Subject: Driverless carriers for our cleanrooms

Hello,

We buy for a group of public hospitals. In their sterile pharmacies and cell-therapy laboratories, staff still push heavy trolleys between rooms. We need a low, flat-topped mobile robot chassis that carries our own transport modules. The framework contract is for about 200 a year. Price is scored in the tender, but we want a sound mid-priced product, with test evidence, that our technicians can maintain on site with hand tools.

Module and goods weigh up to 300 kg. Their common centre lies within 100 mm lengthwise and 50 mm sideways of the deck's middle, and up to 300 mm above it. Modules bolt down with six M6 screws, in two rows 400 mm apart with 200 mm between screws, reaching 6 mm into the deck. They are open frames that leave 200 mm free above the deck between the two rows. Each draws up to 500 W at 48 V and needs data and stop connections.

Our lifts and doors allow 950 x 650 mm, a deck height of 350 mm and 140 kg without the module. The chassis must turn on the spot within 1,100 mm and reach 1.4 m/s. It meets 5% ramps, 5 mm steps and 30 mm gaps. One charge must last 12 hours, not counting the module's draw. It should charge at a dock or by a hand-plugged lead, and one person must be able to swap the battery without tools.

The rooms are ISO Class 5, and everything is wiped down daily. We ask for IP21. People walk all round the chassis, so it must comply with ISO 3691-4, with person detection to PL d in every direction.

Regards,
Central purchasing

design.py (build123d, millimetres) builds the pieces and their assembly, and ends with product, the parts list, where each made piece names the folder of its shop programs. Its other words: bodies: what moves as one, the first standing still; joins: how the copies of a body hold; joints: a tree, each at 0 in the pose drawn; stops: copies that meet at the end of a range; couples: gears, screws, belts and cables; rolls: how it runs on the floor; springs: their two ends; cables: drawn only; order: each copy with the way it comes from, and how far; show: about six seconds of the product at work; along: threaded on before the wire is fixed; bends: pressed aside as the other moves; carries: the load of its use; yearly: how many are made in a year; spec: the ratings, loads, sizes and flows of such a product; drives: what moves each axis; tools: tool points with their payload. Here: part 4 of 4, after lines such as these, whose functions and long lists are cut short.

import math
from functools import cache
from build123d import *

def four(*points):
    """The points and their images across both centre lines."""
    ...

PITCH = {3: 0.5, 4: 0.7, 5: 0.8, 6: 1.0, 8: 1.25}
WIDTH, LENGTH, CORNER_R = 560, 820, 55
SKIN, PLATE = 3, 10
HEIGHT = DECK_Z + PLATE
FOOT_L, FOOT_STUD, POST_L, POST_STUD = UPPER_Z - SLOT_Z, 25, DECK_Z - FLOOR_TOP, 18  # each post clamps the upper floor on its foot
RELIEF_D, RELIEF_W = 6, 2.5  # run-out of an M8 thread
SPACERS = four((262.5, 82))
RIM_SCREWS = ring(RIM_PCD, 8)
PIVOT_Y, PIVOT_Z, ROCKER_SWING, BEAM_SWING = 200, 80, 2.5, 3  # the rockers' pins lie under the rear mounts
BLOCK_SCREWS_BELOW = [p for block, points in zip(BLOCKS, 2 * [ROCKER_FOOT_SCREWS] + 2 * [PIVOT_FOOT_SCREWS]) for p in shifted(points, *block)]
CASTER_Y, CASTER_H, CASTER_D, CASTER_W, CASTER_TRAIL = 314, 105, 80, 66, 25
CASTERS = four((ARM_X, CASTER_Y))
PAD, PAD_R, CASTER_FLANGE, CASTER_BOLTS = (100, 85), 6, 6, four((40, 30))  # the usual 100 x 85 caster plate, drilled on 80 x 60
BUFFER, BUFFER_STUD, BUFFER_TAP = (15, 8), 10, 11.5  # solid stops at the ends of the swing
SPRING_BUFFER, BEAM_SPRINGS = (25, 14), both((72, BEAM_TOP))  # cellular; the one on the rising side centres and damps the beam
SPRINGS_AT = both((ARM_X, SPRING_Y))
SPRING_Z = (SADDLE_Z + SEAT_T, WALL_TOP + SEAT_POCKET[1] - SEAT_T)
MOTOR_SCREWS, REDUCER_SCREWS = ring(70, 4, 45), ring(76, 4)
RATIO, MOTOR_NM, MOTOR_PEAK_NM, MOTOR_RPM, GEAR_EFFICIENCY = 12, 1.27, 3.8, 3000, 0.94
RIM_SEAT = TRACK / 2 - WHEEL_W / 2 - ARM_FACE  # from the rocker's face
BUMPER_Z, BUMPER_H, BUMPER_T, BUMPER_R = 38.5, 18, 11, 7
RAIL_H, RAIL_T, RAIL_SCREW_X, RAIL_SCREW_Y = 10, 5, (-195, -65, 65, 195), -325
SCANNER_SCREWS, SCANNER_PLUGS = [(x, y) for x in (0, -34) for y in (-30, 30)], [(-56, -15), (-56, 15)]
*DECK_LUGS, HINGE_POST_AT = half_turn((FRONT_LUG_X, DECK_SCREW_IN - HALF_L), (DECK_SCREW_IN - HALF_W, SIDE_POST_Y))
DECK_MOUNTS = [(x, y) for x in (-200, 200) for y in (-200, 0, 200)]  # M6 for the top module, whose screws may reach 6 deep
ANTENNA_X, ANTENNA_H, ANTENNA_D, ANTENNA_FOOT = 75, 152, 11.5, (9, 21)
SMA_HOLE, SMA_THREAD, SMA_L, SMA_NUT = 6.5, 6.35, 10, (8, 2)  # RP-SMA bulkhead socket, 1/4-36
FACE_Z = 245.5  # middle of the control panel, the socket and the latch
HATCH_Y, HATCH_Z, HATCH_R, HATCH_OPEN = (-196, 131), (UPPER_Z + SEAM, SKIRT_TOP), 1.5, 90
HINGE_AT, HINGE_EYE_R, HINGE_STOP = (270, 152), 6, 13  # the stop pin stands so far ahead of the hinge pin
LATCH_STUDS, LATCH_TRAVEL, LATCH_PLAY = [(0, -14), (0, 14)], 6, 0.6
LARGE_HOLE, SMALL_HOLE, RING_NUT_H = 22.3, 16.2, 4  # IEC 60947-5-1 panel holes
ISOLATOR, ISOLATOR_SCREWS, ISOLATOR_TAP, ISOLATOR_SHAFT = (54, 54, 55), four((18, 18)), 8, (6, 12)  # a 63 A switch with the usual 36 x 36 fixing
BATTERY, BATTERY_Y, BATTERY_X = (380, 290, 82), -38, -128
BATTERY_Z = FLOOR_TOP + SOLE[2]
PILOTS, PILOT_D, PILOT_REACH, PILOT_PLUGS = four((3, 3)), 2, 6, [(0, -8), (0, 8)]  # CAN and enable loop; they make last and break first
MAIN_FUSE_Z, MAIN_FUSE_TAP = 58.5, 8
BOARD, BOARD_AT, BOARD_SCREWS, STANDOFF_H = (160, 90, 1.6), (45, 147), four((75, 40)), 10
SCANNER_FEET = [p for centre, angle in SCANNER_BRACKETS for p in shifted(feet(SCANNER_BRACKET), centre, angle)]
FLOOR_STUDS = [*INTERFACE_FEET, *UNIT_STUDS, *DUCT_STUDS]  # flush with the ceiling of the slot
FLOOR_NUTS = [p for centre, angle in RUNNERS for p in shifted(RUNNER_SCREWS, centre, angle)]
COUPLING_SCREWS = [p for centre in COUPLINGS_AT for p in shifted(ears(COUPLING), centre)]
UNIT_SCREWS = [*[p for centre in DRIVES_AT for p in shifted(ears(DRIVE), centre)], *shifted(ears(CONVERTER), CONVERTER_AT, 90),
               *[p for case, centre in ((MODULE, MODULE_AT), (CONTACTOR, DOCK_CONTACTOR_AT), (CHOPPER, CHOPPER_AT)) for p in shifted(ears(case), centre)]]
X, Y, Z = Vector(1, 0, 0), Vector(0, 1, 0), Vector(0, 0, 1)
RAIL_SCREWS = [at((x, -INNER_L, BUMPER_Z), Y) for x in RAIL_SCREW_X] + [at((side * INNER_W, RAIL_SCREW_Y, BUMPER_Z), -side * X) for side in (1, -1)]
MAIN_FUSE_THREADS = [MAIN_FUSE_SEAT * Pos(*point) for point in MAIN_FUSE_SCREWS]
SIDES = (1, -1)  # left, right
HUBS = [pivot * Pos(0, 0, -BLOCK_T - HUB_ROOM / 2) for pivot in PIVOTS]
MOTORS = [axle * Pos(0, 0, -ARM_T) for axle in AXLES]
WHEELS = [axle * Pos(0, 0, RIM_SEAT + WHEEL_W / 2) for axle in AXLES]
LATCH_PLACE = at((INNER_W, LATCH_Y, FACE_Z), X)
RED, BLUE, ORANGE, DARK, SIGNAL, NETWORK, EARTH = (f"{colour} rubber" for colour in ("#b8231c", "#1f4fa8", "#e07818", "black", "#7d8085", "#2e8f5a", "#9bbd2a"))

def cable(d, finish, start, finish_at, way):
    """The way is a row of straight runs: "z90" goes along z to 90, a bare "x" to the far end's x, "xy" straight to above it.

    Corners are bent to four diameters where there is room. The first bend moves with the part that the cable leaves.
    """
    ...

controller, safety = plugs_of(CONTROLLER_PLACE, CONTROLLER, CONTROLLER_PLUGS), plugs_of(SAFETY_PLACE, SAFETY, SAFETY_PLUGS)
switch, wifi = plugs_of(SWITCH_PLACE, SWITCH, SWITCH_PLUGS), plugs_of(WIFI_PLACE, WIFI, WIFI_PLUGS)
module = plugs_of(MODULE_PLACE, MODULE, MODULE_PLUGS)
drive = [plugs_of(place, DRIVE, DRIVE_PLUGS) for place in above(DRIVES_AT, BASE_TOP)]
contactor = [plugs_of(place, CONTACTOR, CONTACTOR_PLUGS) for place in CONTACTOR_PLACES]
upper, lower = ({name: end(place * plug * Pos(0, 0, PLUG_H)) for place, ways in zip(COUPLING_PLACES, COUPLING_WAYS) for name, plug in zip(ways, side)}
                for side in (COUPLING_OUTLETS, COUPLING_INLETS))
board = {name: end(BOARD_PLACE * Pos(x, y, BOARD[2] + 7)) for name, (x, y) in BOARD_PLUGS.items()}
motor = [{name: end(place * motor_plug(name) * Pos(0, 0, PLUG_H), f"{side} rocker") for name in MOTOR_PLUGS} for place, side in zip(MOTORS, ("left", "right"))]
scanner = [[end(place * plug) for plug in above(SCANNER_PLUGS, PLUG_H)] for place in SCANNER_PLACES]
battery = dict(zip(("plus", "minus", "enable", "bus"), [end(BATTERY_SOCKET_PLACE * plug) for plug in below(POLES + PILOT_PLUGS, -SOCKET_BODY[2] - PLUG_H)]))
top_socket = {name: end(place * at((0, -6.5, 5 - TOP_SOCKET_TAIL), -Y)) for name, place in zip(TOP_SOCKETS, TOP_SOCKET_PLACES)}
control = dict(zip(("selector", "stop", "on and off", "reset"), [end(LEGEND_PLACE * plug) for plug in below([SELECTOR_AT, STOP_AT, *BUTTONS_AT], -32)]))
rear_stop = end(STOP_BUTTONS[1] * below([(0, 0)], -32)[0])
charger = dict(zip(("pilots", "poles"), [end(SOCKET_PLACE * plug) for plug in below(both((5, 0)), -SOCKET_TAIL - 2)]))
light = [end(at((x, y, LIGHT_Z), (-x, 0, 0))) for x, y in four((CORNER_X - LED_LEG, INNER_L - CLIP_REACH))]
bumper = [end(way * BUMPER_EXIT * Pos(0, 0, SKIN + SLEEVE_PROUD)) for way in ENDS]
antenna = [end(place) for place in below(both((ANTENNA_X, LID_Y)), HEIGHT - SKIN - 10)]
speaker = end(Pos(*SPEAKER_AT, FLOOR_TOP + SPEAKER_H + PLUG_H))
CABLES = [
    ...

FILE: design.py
    cable(3, DARK, board["left drive"], drive[0]["logic"], "z98 x15 y-70 x y"),  # 24 V to the left drive
    cable(3, DARK, board["right drive"], drive[1]["logic"], "z98 y-110 x y"),  # 24 V to the right drive
    cable(3, SIGNAL, board["light 1"], light[0], "z134 y-185 x55 z100 y-242 z39.5 y z"),  # front left light
    cable(3, SIGNAL, board["light 2"], light[1], "z188 x45 y-170 z100 y-242 z39.5 y z"),  # front right light
    cable(3, SIGNAL, board["light 3"], light[2], "z122 x75 z100 y370 z y"),  # rear left light
    cable(3, SIGNAL, board["light 4"], light[3], "z66 x95 z100 x65 y370 z y"),  # rear right light

    cable(4, NETWORK, motor[0]["encoder"], drive[0]["encoder"], "z155 xy"),  # left encoder to its drive
    cable(4, NETWORK, motor[1]["encoder"], drive[1]["encoder"], "z180 xy"),  # right encoder to its drive
    cable(4, NETWORK, motor[0]["safe encoder"], module["left encoder"], "z165 xy"),  # left encoder to the safety module
    cable(4, NETWORK, motor[1]["safe encoder"], module["right encoder"], "z160 xy"),  # right encoder to the safety module
    cable(3, DARK, module["dock"], contactor[2]["coil"], "z106 x10 y x"),  # coil and mirror contact of contactor 3
    cable(3, DARK, motor[0]["brake"], module["left brake"], "z160 xy"),  # left brake
    cable(3, DARK, motor[1]["brake"], module["right brake"], "z160 xy"),  # right brake
    cable(4, SIGNAL, module["drives"], drive[1]["stop"], "z110 x-15 y x"),  # quick stop and safe torque off, right drive
    cable(4, SIGNAL, drive[1]["stop link"], drive[0]["stop"], "z106 y-150 x y"),  # the same, left drive
    cable(3, DARK, bumper[0], module["front bumper"], "y-250 z100 x65 y x"),  # front bumper
    cable(3, DARK, bumper[1], module["rear bumper"], "y245 x55 z100 y40 x y"),  # rear bumper
    cable(4, SIGNAL, safety["module"], upper["module"], "z268 x110 y x"),  # safety bus
    cable(4, SIGNAL, lower["module"], module["link"], "y-135 x z106 y"),
    cable(3, SIGNAL, control["selector"], safety["selector"], "y x-100 z266 x"),  # selector, two channels
    cable(4, SIGNAL, control["stop"], safety["front stop"], "y z272 x"),  # front stop button, two channels
    cable(4, SIGNAL, rear_stop, safety["rear stop"], "y355 x-252 y290 z220 y z286 x"),  # rear stop button, two channels
    cable(3, SIGNAL, control["reset"], safety["reset"], "y-355 x z264 y"),  # reset button
    cable(3, SIGNAL, charger["pilots"], safety["charger"], "y-355 x55 z266 x y"),  # the charger's plug bridges both pilots
    cable(3, DARK, safety["contactor 1"], contactor[0]["coil"], "z266 x-256 y115 x-235 z246 y z280 x"),  # coil and mirror contact of contactor 1
    cable(3, DARK, safety["contactor 2"], contactor[1]["coil"], "z266 y-315 x-267 y130 z290 y x"),  # coil and mirror contact of contactor 2
    cable(4, SIGNAL, safety["top module"], top_socket["stop loop"], "z270 x-256 y135 x z"),  # the top module's stop loop, two channels each way
    cable(4, SIGNAL, scanner[0][1], safety["front scanner"], "z268 x y"),  # front scanner: 24 V, field choice and safety outputs
    cable(4, SIGNAL, scanner[1][1], safety["rear scanner"], "z268 y140 x-260 y-310 x y"),  # rear scanner, the same

    cable(3, SIGNAL, control["on and off"], battery["enable"], "y-260 x-230 y-190 x-249 z y"),  # the pack's enable loop
    cable(3, DARK, control["on and off"], safety["supply"], "y-355 z283 x y"),  # 24 V and 0 V to the lamp of that button
    cable(3, SIGNAL, battery["bus"], controller["battery"], "x-249 y z280 x"),  # CAN of the pack
    cable(4, SIGNAL, controller["drives"], upper["drives"], "z284 x-95 y180 x-260 z212 y-255 x z242 y"),  # CAN to the left drive
    cable(4, SIGNAL, lower["drives"], drive[0]["bus link"], "y x85 z150 x"),
    cable(4, SIGNAL, drive[0]["bus"], drive[1]["bus link"], "z122 x"),  # CAN on to the right drive
    cable(4, SIGNAL, controller["safety"], safety["controller"], "z276 x-70 y135 x-264 y-190 x-215 y x"),  # status only
    cable(4, SIGNAL, controller["top module"], top_socket["signals"], "z278 y165 x z"),  # I/O, CAN and RS485 of the top module
    cable(4, NETWORK, scanner[0][0], switch["front scanner"], "z286 x-260 z232 y170 z260 x y"),  # front scanner, data
    cable(4, NETWORK, scanner[1][0], switch["rear scanner"], "z266 x y"),  # rear scanner, data
    cable(4, NETWORK, controller["network"], switch["controller"], "z276 x-180 y x"),  # controller to the switch
    cable(4, NETWORK, switch["wifi"], wifi["network"], "z258 x110 y x"),  # Wi-Fi client, data and power
    cable(3, DARK, controller["speaker"], speaker, "z272 x-70 y140 x-260 z236 y z256 x"),  # speaker
    cable(2, DARK, wifi["left antenna"], antenna[0], "z274 y x"),  # left antenna
    cable(2, DARK, wifi["right antenna"], antenna[1], "z252 x y"),  # right antenna
]


# ---- The product
WHITE, BLACK_PAINT, ZINC, STAINLESS, BLACK, GREY = "#f7f7f9 paint", "black paint", "zinc steel", "stainless steel", "black plastic", "#8a8d91 plastic"
SHEET_AL, PLATE_AL, MILD, SHEET_STEEL = "aluminium 5052-H32", "aluminium 6061-T6", "mild steel S235", "steel DC01"
MOTOR = "servo motor 48 V 400 W 1.27 N m 3000 rpm, 60 mm flange, with 24 V brake 1.5 N m and safety encoder with two outputs"
REDUCER = "planetary hub reducer 12:1, 60 N m, 5 kN radial, sealed"
CASTER = "twin-wheel swivel caster 80 mm, 200 kg, antistatic polyurethane"
SCANNER = "safety laser scanner 275 degrees, 24 V 4 W"
SAFETY_EDGE = "safety edge switch 11 x 18 on its aluminium rail, bent to order"
STOP = "emergency stop button 22 mm, two break contacts, 24 V"
BUTTON = "lit push button 16 mm, 24 V"
SOCKET = "charging socket, two poles 25 A and two pilots, square flange"
BATTERY_SOCKET = "blind-mate battery socket 60 V 75 A with four signal pins, on floating mounts"
TIER_COUPLING = "modular connector 60 V 40 A, six cable ways, keyed and latching"
LATCH = "flush slide latch with return spring"
ISOLATOR_SWITCH = "battery isolator switch 60 V 63 A for panel mounting on 36 x 36, with padlock handle"
WIRING_DUCT = "slotted wiring duct 40 x 80 with lid, cut to 280"


def made(name, material, finish, **more):
    return {name: {"folder": name.lower().replace(" ", "_"), "material": material, "finish": finish, **more}}


def bought(name, what, finish=None, material=None, grams=None, **more):
    return {name: {"bought": what, **{k: v for k, v in dict(finish=finish, material=material, grams=grams).items() if v}, **more}}


def thread(male, d, pitch, points, z0, z1):
    return [{"male": male, "d": d, "pitch": pitch, "from": [x, y, z0], "to": [x, y, z1]} for x, y in points]


def copies(name, *numbers):
    return [f"{name}-{n}" for n in numbers]


def first(name, count, skip=0):
    return copies(name, *range(skip + 1, skip + count + 1))


def nth(name, each, k):
    """The k-th set of so many copies, counted from 1."""
    return first(name, each, each * (k - 1))


def put(names, way=None, travel=40, **more):
    return {"put": [names] if isinstance(names, str) else names, **({"from": list(way), "travel": travel} if way is not None else {}), **more}


def group(name, *steps):
    return {"group": name, "steps": list(steps)}


CENTRE = [(0, 0)]
BUFFER_THREAD = thread(True, 5, PITCH[5], CENTRE, 0, -BUFFER_STUD)
PIECES = {
    **made("Base plate", MILD, "#5a5d61 paint"),
    **made("Well floor", MILD, "#5a5d61 paint"),
    **made("Long wall", PLATE_AL, "aluminium"),
    **made("Cross wall", PLATE_AL, "aluminium"),
    **made("Pivot block", PLATE_AL, "aluminium"),
    **made("Rocker block", PLATE_AL, "aluminium"),
    **made("Spacer", PLATE_AL, "aluminium"),
    **made("Slot floor", PLATE_AL, WHITE),
    **made("Post foot", "free-cutting steel 11SMnPb30", ZINC, threads=thread(True, 8, PITCH[8], CENTRE, -RELIEF_W, -FOOT_STUD)),
    **made("Core post", "free-cutting steel 11SMnPb30", ZINC, threads=thread(True, 8, PITCH[8], CENTRE, -RELIEF_W, -POST_STUD)),
    **made("Deck", PLATE_AL, WHITE),
    **made("Deck insert", "stainless steel 303", WHITE),
    **made("Deck cover", SHEET_AL, WHITE),
    **made("Rocker arm", MILD, BLACK_PAINT),
    **made("Front beam", MILD, BLACK_PAINT),
    **made("Pivot hub", MILD, BLACK_PAINT),
    **made("Caster pad", MILD, BLACK_PAINT),
    **made("Pivot pin", "steel C45", "steel"),
    **made("Rocker spring", "spring steel", "blackened steel"),
    **made("Spring seat", "acetal (POM)", "white plastic"),
    **made("Motor collar", "rubber EPDM", "black rubber"),
    **made("Wheel rim", PLATE_AL, "#2a2a2c anodised aluminium"),
    **made("Tread", "TPU", "#2d22b0 plastic"),
    **made("Side bracket", SHEET_STEEL, ZINC),
    **made("End bracket", SHEET_STEEL, ZINC),
    **made("Side panel", SHEET_AL, WHITE),
    **made("Front cover", SHEET_AL, WHITE),
    **made("Rear cover", SHEET_AL, WHITE),
    **made("Cover rim", SHEET_AL, WHITE),
    **made("Light lens", "PETG", "#7fdce6 plastic"),
    **made("Bumper clamp", PLATE_AL, "aluminium"),
    **made("Contact block", "acetal (POM)", BLACK),
    **made("Charging contact", "brass C360", "silver"),
    **made("Contact cover", "PA12", BLACK),
    **made("Upper floor", SHEET_AL, WHITE),
    **made("Core wall", SHEET_AL, WHITE),
    **made("Front skirt", SHEET_AL, WHITE),
    **made("Rear skirt", SHEET_AL, WHITE),
    **made("Latch strip", SHEET_AL, WHITE),
    **made("Seam post", PLATE_AL, WHITE),
    **made("Hinge post", PLATE_AL, WHITE),
    **made("Deck lug", PLATE_AL, WHITE),
    **made("Socket cup", PLATE_AL, WHITE),
    **made("Stop cup", PLATE_AL, WHITE),
    **made("Isolator cup", PLATE_AL, WHITE),
    **made("Hinge block", PLATE_AL, WHITE),
    **made("Corner cover", SHEET_AL, WHITE),
    **made("Fuse cover", SHEET_AL, WHITE),
    **made("Hatch", SHEET_AL, WHITE),
    **made("Hatch rib", SHEET_AL, WHITE),
    **made("Hinge arm", "structural steel S355", ZINC),
    **made("Panel bezel", PLATE_AL, "#1c1c1e anodised aluminium"),
    **made("Legend plate", SHEET_AL, "#f2d600 paint"),
    **made("Scanner bracket", SHEET_STEEL, ZINC),
    **made("Interface panel", SHEET_STEEL, ZINC),
    **made("Battery stop", SHEET_AL, WHITE),
    **made("Runner", "acetal (POM)", "white plastic"),
    **made("Distribution board", "FR4", "green plastic"),

    **bought("Motor housing", MOTOR, BLACK_PAINT, PLATE_AL, 380),
    **bought("Motor stator", MOTOR, "copper", "copper", 560),
    **bought("Motor rotor", MOTOR, "steel", "steel C45", 390),
    **bought("Motor bearing", MOTOR, "steel", "bearing steel 100Cr6", 30),
    **bought("Motor brake", MOTOR, BLACK_PAINT, MILD, 450),
    **bought("Motor encoder", MOTOR, BLACK, "PA6-GF30", 90),
    **bought("Reducer carrier", REDUCER, "steel", "alloy steel 42CrMo4", 1750, threads=thread(False, 8, PITCH[8], REDUCER_SCREWS, 0, 11)),
    **bought("Reducer sun", REDUCER, "steel", "case-hardening steel 16MnCr5", 135),
    **bought("Reducer hub", REDUCER, "blackened steel", "alloy steel 42CrMo4", 1180, threads=thread(False, 5, PITCH[5], RIM_SCREWS, RIM_SEAT, RIM_SEAT - 8)),
    **bought("Hub bearing", REDUCER, "steel", "bearing steel 100Cr6", 135),
    **bought("Hub seal", REDUCER, "black rubber", "rubber NBR", 15),
    **bought("Caster plate", CASTER, ZINC, MILD, 560),
    **bought("Caster fork", CASTER, ZINC, MILD, 390),
    **bought("Caster wheel", CASTER, "#3a3a3c plastic", "TPU", 220),
    **bought("Bush", "flanged dry bush 20 x 23 x 21.5", "#55585c plastic", "PA6-GF30", 4),
    **bought("Buffer", "polyurethane buffer 15 x 8 with M5 stud", "#d8b25a rubber", "TPU", 5, threads=BUFFER_THREAD),
    **bought("Spring buffer", "cellular polyurethane buffer 25 x 14, 120 N/mm, with M5 stud", "#e6d29a rubber", "foam", 10, threads=BUFFER_THREAD),
    **bought("Bumper", SAFETY_EDGE, "black rubber", "rubber EPDM", 110),
    **bought("Bumper rail", SAFETY_EDGE, "aluminium", "aluminium 6063-T6", 105,
             threads=[{"male": False, "d": 3, "pitch": PITCH[3], "from": list((s * Pos(0, 0, -SKIN)).position), "to": list((s * Pos(0, 0, -SKIN - RAIL_T)).position)} for s in RAIL_SCREWS]),
    **bought("LED strip", "RGB LED strip 24 V 2 W in a self-adhesive sleeve", "white plastic", "PVC", 22),
    **bought("Scanner body", SCANNER, "#f0c400 paint", PLATE_AL, 520, threads=thread(False, 5, PITCH[5], SCANNER_SCREWS, 0, -10)),
    **bought("Scanner hood", SCANNER, "#4c4642 plastic", "PC", 150),
    **bought("Antenna", "Wi-Fi antenna 2.4 and 5 GHz, RP-SMA", BLACK, "ABS", 16, threads=thread(False, SMA_THREAD, 0.706, CENTRE, SMA_NUT[1], SMA_L - SKIN + 1)),
    **bought("Antenna socket", "RP-SMA bulkhead socket with lead", "gold", "brass C360", 5, threads=thread(True, SMA_THREAD, 0.706, CENTRE, 0, SMA_L)),
    **bought("Antenna nut", "RP-SMA nut 1/4-36", "blackened steel", "stainless steel 304", 0.4, threads=thread(False, SMA_THREAD, 0.706, CENTRE, 0, SMA_NUT[1])),
    **bought("Gasket", "self-adhesive closed-cell foam strip 3 x 3", "black rubber", "foam", 1),
    **bought("Stop switch", STOP, BLACK, "PA6", 25, threads=thread(True, 22, 1, CENTRE, 0, -12)),
    **bought("Stop mushroom", STOP, "#d8142c plastic", "PA6", 8),
    **bought("Stop disc", "yellow ground disc 60 mm for a 22 mm emergency stop", "#f2d600 plastic", "PC", 1.5),
    **bought("Selector", "flush selector switch 22 mm, one make and one break contact, 24 V", BLACK, "PA6", 25, threads=thread(True, 22, 1, CENTRE, 0, -12)),
    **bought("Button body", BUTTON, "chrome", "stainless steel 304", 14, threads=thread(True, 16, 1, CENTRE, 0, -12)),
    **bought("Button cap", BUTTON, "#9fe8a8 plastic", "PC", 1),
    **bought("Ring nut M22", "ring nut M22 x 1", "chrome", "brass C360", 7, threads=thread(False, 22, 1, CENTRE, 0, RING_NUT_H)),
    **bought("Ring nut M16", "ring nut M16 x 1", "chrome", "brass C360", 5, threads=thread(False, 16, 1, CENTRE, 0, RING_NUT_H)),
    **bought("Charging socket", SOCKET, "chrome", "zinc", 45),
    **bought("Socket insert", SOCKET, "#3c3c3e plastic", "PBT-GF30", 8),
    **bought("Socket contact", SOCKET, "gold", "brass C360", 0.6),
    **bought("Latch case", LATCH, "chrome", "zinc", 35),
    **bought("Latch bolt", LATCH, "steel", "stainless steel 304", 8),
    **bought("Hatch buffer", "self-adhesive closed-cell foam pad 50 x 25 x 6", "black rubber", "foam", 1),
    **bought("Battery", "lithium-ion battery pack 48 V 50 Ah, 13 cells in series, with protection board, fuse, thermistors, CAN and an output switch with precharge", "#2f3b4a paint", PLATE_AL, 17500),
    **bought("Battery socket", BATTERY_SOCKET, BLACK, "PBT-GF30 V0", 60),
    **bought("Battery contact", BATTERY_SOCKET, "silver", "copper", 20),
    **bought("Battery pilot", BATTERY_SOCKET, "gold", "brass C360", 0.4),
    **bought("Socket bush", BATTERY_SOCKET, "black rubber", "rubber EPDM", 1),
    **bought("Pack buffer", "rubber buffer 20 x 10 with M5 stud", "black rubber", "rubber NR", 10, threads=BUFFER_THREAD),
    **bought("Main fuse", "bolt-down fuse MIDI, 58 V 50 A", "#c0281e plastic", "PA6-GF30 V0", 5),
    **bought("Power fuse", "blade fuse ATO, 58 V 25 A", "white plastic", "PA6 V0", 1.5),
    **bought("Top module fuse", "blade fuse ATO, 58 V 20 A", "#f2d600 plastic", "PA6 V0", 1.5),
    **bought("Converter fuse", "blade fuse ATO, 58 V 7.5 A", "#7a4a22 plastic", "PA6 V0", 1.5),
    **bought("Isolator", ISOLATOR_SWITCH, GREY, "PA6-GF30 V0", 210, threads=thread(False, 4, PITCH[4], ISOLATOR_SCREWS, 0, -ISOLATOR_TAP)),
    **bought("Isolator handle", ISOLATOR_SWITCH, "#c0281e plastic", "PA6-GF30 V0", 45),
    **bought("Charge diode", "ideal-diode module 60 V 30 A", "#26282b paint", PLATE_AL, 90),
    **bought("Top socket", "coded panel socket M16 for the top module, 60 V 20 A", "chrome", "brass C360", 25, threads=thread(True, 16, 1, CENTRE, 0, -12)),
    **bought("Controller", "navigation controller with inertial sensor, 24 V 18 W", "#3b3f45 paint", PLATE_AL, 1400),
    **bought("Safety controller", "safety controller PL d with tested outputs, 24 V 5 W", "#f0c400 plastic", "PC", 450),
    **bought("Safety module", "safe motion module PL d, two encoder inputs and three tested two-pole outputs, 24 V 3 W", "#f0c400 plastic", "PC", 260),
    **bought("Chopper", "braking chopper 58 V with resistor, 50 W, 1 kW peak", "aluminium", PLATE_AL, 190),
    **bought("Ethernet switch", "Ethernet switch, 5 ports, 24 V 3 W, with power over Ethernet", "#2c4f7c paint", PLATE_AL, 220),
    **bought("Wifi client", "Wi-Fi client 802.11ac, 24 V 4 W", "#3b3f45 paint", PLATE_AL, 250),
    **bought("Speaker", "speaker 8 ohm 5 W", BLACK, "ABS", 130),
    **bought("Servo drive", "servo drive 48 V, 15 A, 35 A peak, with 24 V logic supply, quick stop, safe torque off and soft start", "#26282b paint", PLATE_AL, 380),
    **bought("Converter", "isolated DC converter 48 V to 24 V, 150 W", "aluminium", PLATE_AL, 600),
    **bought("Contactor", "DC contactor 60 V 100 A with mirror contact, coil 24 V 3 W", GREY, "PBT-GF30 V0", 190),
    **bought("Terminal strip", "fused terminal block 60 V 50 A, for one MIDI and six ATO fuses", GREY, "PA6 V0", 300,
             threads=[{"male": False, "d": 5, "pitch": PITCH[5], "from": list(s.position), "to": list((s * Pos(0, 0, -MAIN_FUSE_TAP)).position)} for s in MAIN_FUSE_THREADS]),
    **bought("Cable duct", WIRING_DUCT, GREY, "PC-ABS V0", 90),
    **bought("Duct lid", WIRING_DUCT, GREY, "PC-ABS V0", 35),
    **bought("Front cable entry", "split cable entry frame 100 x 40, IP54, with three grommets", BLACK, "PA6-GF30 V0", 50),
    **bought("Rear cable entry", "split cable entry frame 100 x 40, IP54, with five grommets", BLACK, "PA6-GF30 V0", 50),
    **bought("Cable lug", "cable lug 6 mm2 for M8", "tin", "copper", 8),
    **bought("Cable clip", "self-adhesive cable clip for 3 mm", "white plastic", "PA6", 0.8),
    **bought("Coupling socket", TIER_COUPLING, GREY, "PBT-GF30 V0", 110),
    **bought("Coupling plug", TIER_COUPLING, GREY, "PBT-GF30 V0", 90),
    **bought("Standoff", "hexagon spacer M3 x 10, male and female", "brass", "brass C360", 2,
             threads=thread(True, 3, PITCH[3], CENTRE, 0, -6) + thread(False, 3, PITCH[3], CENTRE, STANDOFF_H, STANDOFF_H - 7)),

    # Screws in tapped holes of the frame, the rockers, the wheels and the hatch, and the post feet, go in with medium threadlocker
    **bought("Dowel", "ISO2338 5x20"),
    **bought("Hinge pin", "hardened dowel pin ISO 8734, 6 x 90", "steel", "bearing steel 100Cr6", 20),
    **bought("Set screw", "ISO4026 M6x16"),
    **bought("Hinge set screw", "ISO4026 M4x5"),
    **bought("Wall screw", "ISO10642 M6x25", STAINLESS),
    **bought("Block screw", "ISO10642 M5x20", STAINLESS),
    **bought("Block head screw", "ISO4762 M5x16", STAINLESS),
    **bought("Cover rim screw M4", "ISO4762 M4x10", STAINLESS),
    **bought("Cover rim screw M3", "ISO4762 M3x12", STAINLESS),
    **bought("Deck screw", "ISO10642 M8x25", "#dcdce8 paint"),
    **bought("Deck cover screw", "ISO10642 M4x10", "#dcdce8 paint"),
    **bought("Fuse cover screw", "ISO10642 M4x10", "#dcdce8 paint"),
    **bought("Cover screw", "ISO10642 M4x8", "#dcdce8 paint"),
    **bought("Long cover screw", "ISO10642 M4x12", "#dcdce8 paint"),
    **bought("Corner screw", "ISO10642 M4x12", STAINLESS),
    **bought("Runner screw", "ISO10642 M4x10"),
    **bought("Plate screw M4", "ISO10642 M4x16", STAINLESS),
    **bought("Plate screw M3", "ISO10642 M3x16", STAINLESS),
    **bought("Bumper screw", "ISO10642 M3x8"),
    **bought("Hinge screw", "ISO10642 M3x10", STAINLESS),
    **bought("Deck edge screw", "ISO4762 M4x16", STAINLESS),
    **bought("Caster screw", "ISO4762 M8x16"),
    **bought("Reducer screw", "ISO4762 M8x25"),
    **bought("Motor screw", "ISO4762 M5x20"),
    **bought("Rim screw", "ISO4762 M5x40"),
    **bought("Seat screw", "ISO4762 M5x20"),
    **bought("Entry screw", "ISO4762 M4x20"),
    **bought("Contact cover screw", "ISO4762 M4x12"),
    **bought("Bracket screw", "ISO4762 M4x10"),
    **bought("Unit screw", "ISO4762 M4x10"),
    **bought("Socket mount screw", "ISO4762 M4x10"),
    **bought("Earth screw", "ISO4762 M4x10"),
    **bought("Board screw", "ISO4762 M3x6"),
    **bought("Bezel screw", "ISO7380 M3x12", STAINLESS),
    **bought("Socket screw", "ISO7380 M3x8", STAINLESS),
    **bought("Isolator screw", "ISO7380 M4x16", STAINLESS),
    **bought("Main fuse screw", "ISO7380 M5x8"),
    **bought("Scanner screw", "ISO7380 M5x10"),
    **bought("Bezel nut", "ISO10511 M3"),
    **bought("Latch nut", "ISO10511 M3"),
    **bought("Stud nut", "ISO10511 M4"),
    **bought("Levelling nut", "ISO4032 M4"),
    **bought("Socket washer", "large washer ISO 7093, M4", ZINC, MILD, 0.8),
    **bought("Contact nut", "ISO4032 M8"),
    **bought("Bracket head nut", "CLINCH M3"),
    **bought("Bracket nut", "CLINCH M4"),
    **bought("Floor nut", "CLINCH M4"),
    **bought("Skirt nut", "CLINCH M4"),
    **bought("Latch stud", "weld stud M3 x 8, aluminium", "aluminium", SHEET_AL, threads=thread(True, 3, PITCH[3], CENTRE, 1, 8)),
    **bought("Floor stud", "STUD M4x12"),
    **bought("Levelling stud", "STUD M4x20"),
}

SIDE_NAMES = {1: "left", 2: "right"}
CASTER_NAMES = {1: "front left", 2: "front right", 3: "rear left", 4: "rear right"}


def motor_parts(k):
    return [f"Motor housing-{k}", f"Motor stator-{k}", *nth("Motor bearing", 2, k), f"Motor brake-{k}", f"Motor encoder-{k}"]


def buffers(k):
    return [*nth("Buffer", 2, k), *([] if k in SIDE_NAMES else first("Spring buffer", 2))]


def hub_parts(k):
    return [f"Pivot hub-{k}", *nth("Bush", 2, k), *buffers(k)]


def pad_parts(k):
    return [f"Caster pad-{k}", f"Caster plate-{k}", *nth("Caster screw", 4, k)]


# An uneven floor swings the rockers and the beam, so that all six wheels stay loaded.
BODIES = {"frame": ["Base plate-1"], "front beam": ["Front beam-1", *hub_parts(3), *pad_parts(1), *pad_parts(2)]}
JOINTS = [{"name": "front beam", "type": "hinge", "on": "frame", "moves": "front beam", "at": list(HUBS[2].position), "axis": [0, 1, 0],
           "range": [-BEAM_SWING, BEAM_SWING], "holds_by": "load"}]
STOPS = [{"joint": "front beam", "at": way * BEAM_SWING, "between": [f"Buffer-{n}", "Slot floor-1"]} for way, n in ((-1, 5), (1, 6))]
COUPLES, DRIVES, SPRINGS = [], [], []
for k, side in SIDE_NAMES.items():
    rocker, wheel, rotor = f"{side} rocker", f"{side} wheel", f"{side} rotor"
    BODIES[rocker] = [f"Rocker arm-{k}", *hub_parts(k), *pad_parts(k + 2), *motor_parts(k), *nth("Motor screw", 4, k), f"Reducer carrier-{k}",
                      *nth("Hub bearing", 2, k), *nth("Reducer screw", 4, k), f"Motor collar-{k}", f"Spring seat-{k}", f"Seat screw-{k}"]
    BODIES[wheel] = [f"Reducer hub-{k}", f"Hub seal-{k}", f"Wheel rim-{k}", f"Tread-{k}", *nth("Rim screw", 8, k)]
    BODIES[rotor] = [f"Motor rotor-{k}", f"Reducer sun-{k}"]
    JOINTS += [{"name": rocker, "type": "hinge", "on": "frame", "moves": rocker, "at": list(HUBS[k - 1].position), "axis": [1, 0, 0],
                "range": [-ROCKER_SWING, ROCKER_SWING], "holds_by": "load"},
               {"name": wheel, "type": "hinge", "on": rocker, "moves": wheel, "at": list(WHEELS[k - 1].position), "axis": [1, 0, 0]},
               {"name": rotor, "type": "hinge", "on": rocker, "moves": rotor, "at": list(MOTORS[k - 1].position), "axis": [1, 0, 0]}]
    STOPS += [{"joint": rocker, "at": way * ROCKER_SWING, "between": [stop, "Slot floor-1"]} for way, stop in zip((-1, 1), nth("Buffer", 2, k))]
    SPRINGS += [{"copy": f"Rocker spring-{k}", "from": [rocker, [*SPRINGS_AT[k - 1], SPRING_Z[0]]], "to": ["frame", [*SPRINGS_AT[k - 1], SPRING_Z[1]]]}]
    COUPLES += [{"follows": rotor, "drive": wheel, "ratio": -RATIO, "between": [f"Reducer sun-{k}", f"Reducer hub-{k}"], "unit": True}]
    DRIVES += [{"joint": wheel, "by": [f"Motor stator-{k}", f"Motor rotor-{k}"], "rated": round(MOTOR_NM * RATIO * GEAR_EFFICIENCY, 1),
                "peak": round(MOTOR_PEAK_NM * RATIO * GEAR_EFFICIENCY, 1), "speed": MOTOR_RPM * 6 / RATIO, "brake": True}]
for (k, corner), (x, y) in zip(CASTER_NAMES.items(), CASTERS):
    swivel, wheel = f"{corner} swivel", f"{corner} caster"
    BODIES[swivel], BODIES[wheel] = [f"Caster fork-{k}"], nth("Caster wheel", 2, k)
    JOINTS += [{"name": swivel, "type": "hinge", "on": "front beam" if y < 0 else f"{SIDE_NAMES[k - 2]} rocker", "moves": swivel, "at": [x, y, CASTER_H - CASTER_FLANGE - 11], "axis": [0, 0, 1]},
               {"name": wheel, "type": "hinge", "on": swivel, "moves": wheel, "at": [x, y + CASTER_TRAIL, CASTER_D / 2], "axis": [1, 0, 0]}]
BODIES |= {"hatch": ["Hatch-1", *first("Hatch rib", 2), *first("Hinge arm", 2), *first("Hinge screw", 4), "Latch case-1", *first("Latch stud", 2), *first("Latch nut", 2), "Hatch buffer-1"],
           "latch": ["Latch bolt-1"], "battery": ["Battery-1"]}
JOINTS += [
    {"name": "hatch", "type": "hinge", "on": "frame", "moves": "hatch", "at": [*HINGE_AT, FACE_Z], "axis": [0, 0, 1], "range": [0, HATCH_OPEN], "after": {"latch": LATCH_TRAVEL}},
    {"name": "latch", "type": "slide", "on": "hatch", "moves": "latch", "at": list(LATCH_PLACE.position), "axis": [0, 1, 0], "range": [0, LATCH_TRAVEL]},
    {"name": "battery", "type": "slide", "on": "frame", "moves": "battery", "at": [BATTERY_X + BATTERY[0] / 2, BATTERY_Y, BATTERY_Z], "axis": [1, 0, 0], "range": [0, BATTERY[0]],
     "comes_out": True, "after": {"latch": LATCH_TRAVEL, "hatch": HATCH_OPEN}},
]
STOPS += [{"joint": "hatch", "at": 0, "between": ["Hatch-1", "Upper floor-1"]}, {"joint": "hatch", "at": HATCH_OPEN, "between": ["Hinge arm-1", "Hinge pin-2"]},
          *[{"joint": "latch", "at": end, "between": ["Latch bolt-1", "Latch case-1"]} for end in (0, LATCH_TRAVEL)],
          {"joint": "battery", "at": 0, "between": ["Battery-1", "Pack buffer-1"]}]

ARMS = ["Rocker arm-1", "Rocker arm-2", "Front beam-1"]
SKIRTS = ["Front skirt-1", "Rear skirt-1", "Latch strip-1"]
END_COVERS = ["Front cover-1", "Rear cover-1"]
BLADE_FUSES = [*first("Power fuse", 4), "Top module fuse-1", "Converter fuse-1"]
DOWELS_BELOW = {"Rocker block-1": (1, 2), "Rocker block-2": (3, 4), "Pivot block-1": (5, 6), "Pivot block-2": (7, 8), "Long wall-1": (9, 11), "Long wall-2": (10, 12)}
DOWELS_ABOVE = {"Rocker block-1": (13,), "Rocker block-2": (14,), "Pivot block-1": (15,)}
JOINS = [
    # MIG fillets on the steel arms, stitched TIG fillets inside the aluminium covers
    *[[f"Pivot hub-{k}", arm, "weld"] for k, arm in enumerate(ARMS, 1)],
    *[[f"Caster pad-{k}", ARMS[n], "weld"] for k, n in enumerate((2, 2, 0, 1), 1)],
    *[[floor, "Base plate-1", "weld"] for floor in first("Well floor", 2)],  # stitched from above, so that the underside stays flat
    *[[f"Cover rim-{k}", cover, "weld"] for k, cover in enumerate(END_COVERS, 1)],  # from below, so that the rim's top stays flat
    *[[piece, "Upper floor-1", "weld"] for piece in [*SKIRTS, *first("Core wall", 2), "Battery stop-1"]],
    *[[f"Seam post-{k}", SKIRTS[n], "weld"] for k, n in enumerate((0, 2, 1, 0), 1)],
    *[[f"Deck lug-{k}", SKIRTS[n], "weld"] for k, n in enumerate((0, 0, 1), 1)],
    ["Socket cup-1", "Front skirt-1", "weld"], *[[piece, "Rear skirt-1", "weld"] for piece in ("Stop cup-1", "Isolator cup-1", "Hinge block-1")],
    *[["Hinge post-1", piece, "weld"] for piece in ("Upper floor-1", "Rear skirt-1", "Hinge block-1")],
    *[[rib, "Hatch-1", "weld"] for rib in first("Hatch rib", 2)],
    *[[bush, f"Pivot hub-{k}", "press"] for k in (1, 2, 3) for bush in nth("Bush", 2, k)],
    *[[pin, piece, "press"] for dowels in (DOWELS_BELOW, DOWELS_ABOVE) for piece, numbers in dowels.items() for pin in copies("Dowel", *numbers)],
    *[[f"Motor collar-{k}", f"Motor housing-{k}", "press"] for k in SIDE_NAMES],
    *[[fuse, "Terminal strip-1", "press"] for fuse in BLADE_FUSES],
    *[[nut, f"Side bracket-{k}", "press"] for k in range(1, 5) for nut in [f"Bracket head nut-{k}", *copies("Bracket nut", k, k + 4, k + 8)]],
    *[[f"Bracket nut-{k + 12}", f"End bracket-{k}", "press"] for k in range(1, 5)],
    *[[piece, "Upper floor-1", "press"] for piece in first("Floor nut", len(FLOOR_NUTS)) + first("Floor stud", len(FLOOR_STUDS)) + first("Levelling stud", 8)],
    *[[nut, "Rear skirt-1", "press"] for nut in first("Skirt nut", 2)],
    *[[insert, "Deck-1", "press"] for insert in first("Deck insert", len(DECK_MOUNTS))],
    *[[stud, "Hatch-1", "weld"] for stud in first("Latch stud", 2)],
    *[[f"Tread-{k}", f"Wheel rim-{k}", "overmould"] for k in SIDE_NAMES],
    *[[f"LED strip-{k}", END_COVERS[k > 2], "glue"] for k in range(1, 5)],
    *[[f"Light lens-{k}", f"LED strip-{k}", "glue"] for k in range(1, 5)],  # the same clear glue fills the gap to the cover
    *[[clip, cover, "glue"] for k, cover in enumerate(END_COVERS, 1) for clip in nth("Cable clip", 4, k)],
    ["Gasket-1", "Deck-1", "glue"], ["Hatch buffer-1", "Hatch-1", "glue"],
]


def caster_steps(k):
    return [put([f"Caster plate-{k}", f"Caster fork-{k}", *nth("Caster wheel", 2, k)], -Z), put(nth("Caster screw", 4, k), -Z, 100)]


def arm_steps(k, out, pads):
    """Welds an arm, and fits its bushes and buffers."""
    outer, inner = nth("Bush", 2, k)
    return [put(ARMS[k - 1]), put(f"Pivot hub-{k}", out, 80), put(copies("Caster pad", *pads), -Z), put(outer, out), put(inner, -out), put(buffers(k), Z)]


def rocker_steps(k):
    out = SIDES[k - 1] * X
    return [group(f"wheel {k}", put(f"Wheel rim-{k}"), put(f"Tread-{k}", in_place="poured")),  # injection moulded over the rim
            group(f"rocker {k}", *arm_steps(k, out, [k + 2]),
                  put([f"Reducer carrier-{k}", f"Reducer sun-{k}", f"Reducer hub-{k}", *nth("Hub bearing", 2, k), f"Hub seal-{k}"], out), put(nth("Reducer screw", 4, k), -out),
                  put([*motor_parts(k), f"Motor rotor-{k}"], -out, 50), put(nth("Motor screw", 4, k), -out, 150), put(f"Motor collar-{k}", in_place="opened"),
                  put(f"Spring seat-{k}", Z), put(f"Seat screw-{k}", Z),
                  put(f"@wheel {k}", out, 60), put(nth("Rim screw", 8, k), out, 50), *caster_steps(k + 2))]


def end_cover_steps(k):
    """An end cover with its rim, lights and bumper; the rear one also takes the charging contacts."""
    out, left = (-Y, X) if k == 1 else (Y, -X)
    screws, lights = nth("Bumper screw", 8, k), [(n, Vector(x, y, 0)) for n, (x, y) in enumerate(four((1, 1)), 1) if y == out.Y]
    steps = [put(END_COVERS[k - 1]), put(f"Cover rim-{k}", Z),
             *[put(f"LED strip-{n}", -way, 60) for n, way in lights], *[put(f"Light lens-{n}", way) for n, way in lights], put(nth("Cable clip", 4, k), -out),
             put([f"Bumper-{k}", f"Bumper rail-{k}"], out, 170), put(screws[:4], -out), put(screws[4], -left), put(screws[5], left),
             put(nth("Bumper clamp", 2, k), -out), put(screws[6], -left), put(screws[7], left)]
    if k == 2:
        steps += [put("Contact block-1", -Y), put(first("Long cover screw", 2, 6), Y), put(first("Charging contact", 2), Y),
                  put(first("Contact nut", 2), -Y), put(first("Cable lug", 2), -Y), put(first("Contact nut", 2, 2), -Y),
                  put("Contact cover-1", -Y), put(first("Contact cover screw", 4), -Y)]
    return group(f"end cover {k}", *steps)


OUTWARD = [-Y, X, Y, -X]  # the faces behind which the seam posts stand
# Service: a wheel comes off behind its side panel, a caster from below, the battery through the hatch. With the pack drawn out, all seven fuses
# are changed behind the fuse cover.
# The deck lifts off for the upper tier. With the core posts out and the two coupling plugs pulled, the upper shell lifts off its feet
# and opens the core; it goes back on the same spigots. The scanners are levelled with the corner covers off.
# For a crane, four M8 eyebolts with 25 mm shanks go through the deck into the core posts, in place of the deck screws.
ORDER = [
    *rocker_steps(1), *rocker_steps(2),
    group("beam", *arm_steps(3, -Y, [1, 2]), *caster_steps(1), *caster_steps(2)),
    *[group(f"dowelled {piece}", put(piece), put(copies("Dowel", *numbers), -Z), *[put(pin, Z) for pin in copies("Dowel", *DOWELS_ABOVE.get(piece, ()))])
      for piece, numbers in DOWELS_BELOW.items()],
    *[group(f"cross wall {k}", put(f"Cross wall-{k}"), put(entry, out), put(nth("Entry screw", 2, k), out))
      for k, entry, out in ((1, "Front cable entry-1", -Y), (2, "Rear cable entry-1", Y))],
    *[group(f"side bracket {k}", put(f"Side bracket-{k}"), put(f"Bracket head nut-{k}", -Z, 10), put(f"Bracket nut-{k}", Z, 10), put(copies("Bracket nut", k + 4, k + 8), -x * X, 10))
      for k, (x, y) in enumerate(four((1, 1)), 1)],
    *[group(f"end bracket {k}", put(f"End bracket-{k}"), put(f"Bracket nut-{k + 12}", Y if k < 3 else -Y, 10)) for k in range(1, 5)],
    end_cover_steps(1), end_cover_steps(2),

    group("upper shell", put("Upper floor-1"), put(first("Core wall", 2), -Z), put([*SKIRTS, "Battery stop-1"], Z, 100), put("Socket cup-1", Y),
          put(["Stop cup-1", "Isolator cup-1"], -Y), put("Hinge block-1", -X),
          put([*first("Seam post", 4), "Hinge post-1"], Z, 100), put(first("Deck lug", len(DECK_LUGS)), Z), put(first("Floor nut", len(FLOOR_NUTS)), -Z, 10),
          put(first("Floor stud", len(FLOOR_STUDS)) + first("Levelling stud", 8), -Z, 25), put(first("Skirt nut", 2), -Y, 10)),
    group("deck", put("Deck-1"), put(first("Deck insert", len(DECK_MOUNTS)), -Z, 15), put("Gasket-1", Z)),
    *[group(f"scanner {k}", put([f"Scanner body-{k}", f"Scanner hood-{k}"]), put(f"Scanner bracket-{k}", Z), put(nth("Scanner screw", 4, k), Z)) for k in (1, 2)],
    group("panel", put("Panel bezel-1"), put("Legend plate-1", -Y), put("Selector-1", -Y, 50), put(["Stop switch-1", "Stop mushroom-1"], -Y, 50),
          *[put([f"Button body-{k}", f"Button cap-{k}"], -Y, 50) for k in (1, 2)], put(first("Ring nut M22", 2) + first("Ring nut M16", 2), Y)),
    group("interface", put("Interface panel-1"), put(first("Top socket", 3), Z), put(first("Ring nut M16", 3, 2), -Z)),
    group("hatch", put("Hatch-1"), put(first("Hatch rib", 2) + first("Latch stud", 2), -X), put("Hatch buffer-1", -X), put(first("Hinge arm", 2), -X), put(first("Hinge screw", 4), X)),
    group("deck cover", put("Deck cover-1"), put(first("Antenna socket", 2), -Z), put(first("Antenna nut", 2), Z), put(first("Antenna", 2), Z)),

    put("Base plate-1"), put(first("Well floor", 2), Z),
    *[put(f"@dowelled {block}", Z) for block in first("Rocker block", 2) + first("Pivot block", 2)], put(first("Spacer", 4), Z),
    put("@rocker 1", Z, 170), put("@rocker 2", Z, 170), put("@beam", Z, 170),
    *[put(f"@dowelled {wall}", Z, 140) for wall in first("Long wall", 2)], put("@cross wall 1", Z, 130), put("@cross wall 2", Z, 130),
    # The pins go in while blocks and walls stand on their dowels alone; the screws follow
    put("Pivot pin-1", X, 130), put("Pivot pin-2", -X, 130), put("Pivot pin-3", -Y, 130),
    put(first("Block screw", len(BLOCK_SCREWS_BELOW + SPACERS)), -Z), put(first("Wall screw", 12), -Z), put(first("Set screw", 2), Y, 25), put("Set screw-3", X, 25),
    *[put(f"@side bracket {k}", Z, 130) for k in (1, 2)], put("@side bracket 3", X, 60), put("@side bracket 4", -X, 60), put(first("Plate screw M4", 4), -Z),
    *[put(f"@end bracket {k}", Z, 130) for k in range(1, 5)], put(first("Bracket screw", 4), Z, 130),
    put([*first("Servo drive", 2), "Safety module-1", "Chopper-1", "Converter-1", "Contactor-3", *first("Standoff", 4)], Z, 130),
    put([*first("Unit screw", len(UNIT_SCREWS)), "Earth screw-1"], Z, 130), put("Distribution board-1", Z, 130), put(first("Board screw", 4), Z, 130),
    put(first("Rocker spring", 2), Z), put(first("Spring seat", 2, 2), Z),  # the slot floor's screws draw it down on the springs
    put("Slot floor-1", Z), put(first("Wall screw", 8, 12) + first("Block head screw", 12) + first("Plate screw M3", 4), Z),
    put("@end cover 1", -Y, 180), put("@end cover 2", Y, 180), put(first("Cover screw", 2, 8), -Y), put(first("Cover screw", 2, 10), Y),
    put(first("Cover rim screw M4", 4) + first("Cover rim screw M3", 8), Z),
    put("Side panel-1", X), put("Side panel-2", -X), *[put(nth("Cover screw", 4, k) + nth("Long cover screw", 3, k), side * X) for k, side in enumerate(SIDES, 1)],
    put(first("Coupling socket", 2), Z), put(first("Unit screw", len(COUPLING_SCREWS), len(UNIT_SCREWS)), Z),
    put(first("Post foot", 4), Z), put("@upper shell", Z, 60), put(first("Core post", 4) + first("Coupling plug", 2), Z, 120),
    put(first("Runner", 2), Z, 110), put(first("Runner screw", len(FLOOR_NUTS)), Z, 110), put(first("Pack buffer", 2), X),
    put(["Battery socket-1", *first("Battery contact", 2), *first("Battery pilot", len(PILOTS)), *first("Socket bush", 2)], -X, 60),
    put(first("Socket washer", 2), -X), put(first("Socket mount screw", 2), -X),
    put(first("Levelling nut", 8), Z, 110), put("@scanner 1", Z, 150), put("@scanner 2", Z, 150), put("@interface", Z, 110),
    put("@panel", -Y, 60), put(first("Bezel screw", 4), -Y), put(first("Bezel nut", 4), Y),
    put(["Charging socket-1", "Socket insert-1", *first("Socket contact", 4)], -Y, 60), put(first("Socket screw", 4), -Y),
    put("Stop disc-1", Y), put(["Stop switch-2", "Stop mushroom-2"], Y, 50), put("Ring nut M22-3", -Y),
    put(["Controller-1", "Safety controller-1", "Ethernet switch-1", "Wifi client-1", "Cable duct-1", *first("Charge diode", 2), "Speaker-1", "Terminal strip-1",
         *first("Contactor", 2)], Z, 110),
    put(first("Stud nut", len(SCANNER_FEET + FLOOR_STUDS)), Z, 110), put("Duct lid-1", Z),
    put("Isolator-1", path=[[0, -20, 0], [0, 0, 100]]), put("Isolator handle-1", Y), put(first("Isolator screw", 4), Y),
    put(["Main fuse-1", *BLADE_FUSES], Y), put(first("Main fuse screw", 2), Y), put("Fuse cover-1", Y), put(first("Fuse cover screw", 2), Y),
    put("Battery-1", X, 450),
    put("@hatch", turn={"at": [*HINGE_AT, FACE_Z], "axis": [0, 0, 1], "angle": HATCH_OPEN + 20}, path=[[0, -27, 0], [80, 0, 0]]), put(first("Hinge pin", 2), Z, 100),
    put(first("Hinge set screw", 2), path=[[-40, 0, 0], [0, 0, 100]]),
    put(["Latch case-1", "Latch bolt-1"], path=[[-12, 0, 0], [0, 0, 100]]), *[put(nut, path=[[-8, 0, 0], [0, 0, 100]]) for nut in first("Latch nut", 2)],
    put("@deck", Z), put(first("Deck screw", 4) + first("Deck edge screw", 8), Z),
    put("Corner cover-1", X - Y), put("Corner cover-2", Y - X), *[put(nth("Corner screw", 2, k), way) for k, way in enumerate(OUTWARD, 1)],
    put("@deck cover", Z), put(first("Deck cover screw", 2), Z),
]

product = {
    "name": "Cleanroom mobile robot chassis, 300 kg",
    "yearly": 200,
    "pieces": PIECES,
    "bodies": BODIES,
    "joins": JOINS,
    "joints": JOINTS,
    "stops": STOPS,
    "springs": SPRINGS,
    "bends": [[spring, "Slot floor-1"] for spring in first("Spring buffer", len(BEAM_SPRINGS))],
    "couples": COUPLES,
    "drives": DRIVES,
    "rolls": {"along": [0, -1, 0], "wheels": [[f"{side} wheel", f"Tread-{k}"] for k, side in SIDE_NAMES.items()]
              + [[f"{corner} caster", *nth("Caster wheel", 2, k)] for k, corner in CASTER_NAMES.items()]},
    "tools": [{"on": "Deck-1", "at": [0, 0, HEIGHT], "payload_kg": 300}],
    "carries": [{"on": ["Deck-1"], "newtons": 2943}],
    "cables": CABLES,
    "order": ORDER,
    "show": [{"light": True, "seconds": 0.2}, {"move": {"roll": 700}, "seconds": 1.6},
             {"move": {"roll": 620, **{f"{corner} swivel": 180 for corner in CASTER_NAMES.values()}}, "seconds": 0.6}, {"move": {"roll": 0}, "seconds": 1.4},
             {"move": {"latch": LATCH_TRAVEL}, "seconds": 0.2}, {"move": {"hatch": HATCH_OPEN}, "seconds": 0.6}, {"move": {"battery": 220}, "seconds": 0.7},
             {"move": {"battery": 0}, "seconds": 0.6}, {"move": {"hatch": 0}, "seconds": 0.5}, {"move": {"latch": 0}, "seconds": 0.1}],
    # The watts are the mean draw; both motors at their rating take 1 kW
    "spec": {"size": [WIDTH + 2 * BUMPER_T, LENGTH + 2 * BUMPER_T, HEIGHT + ANTENNA_H], "grams": 128000, "volts": 48, "watts": 160, "ip": 21, "run_hours": 12},
}
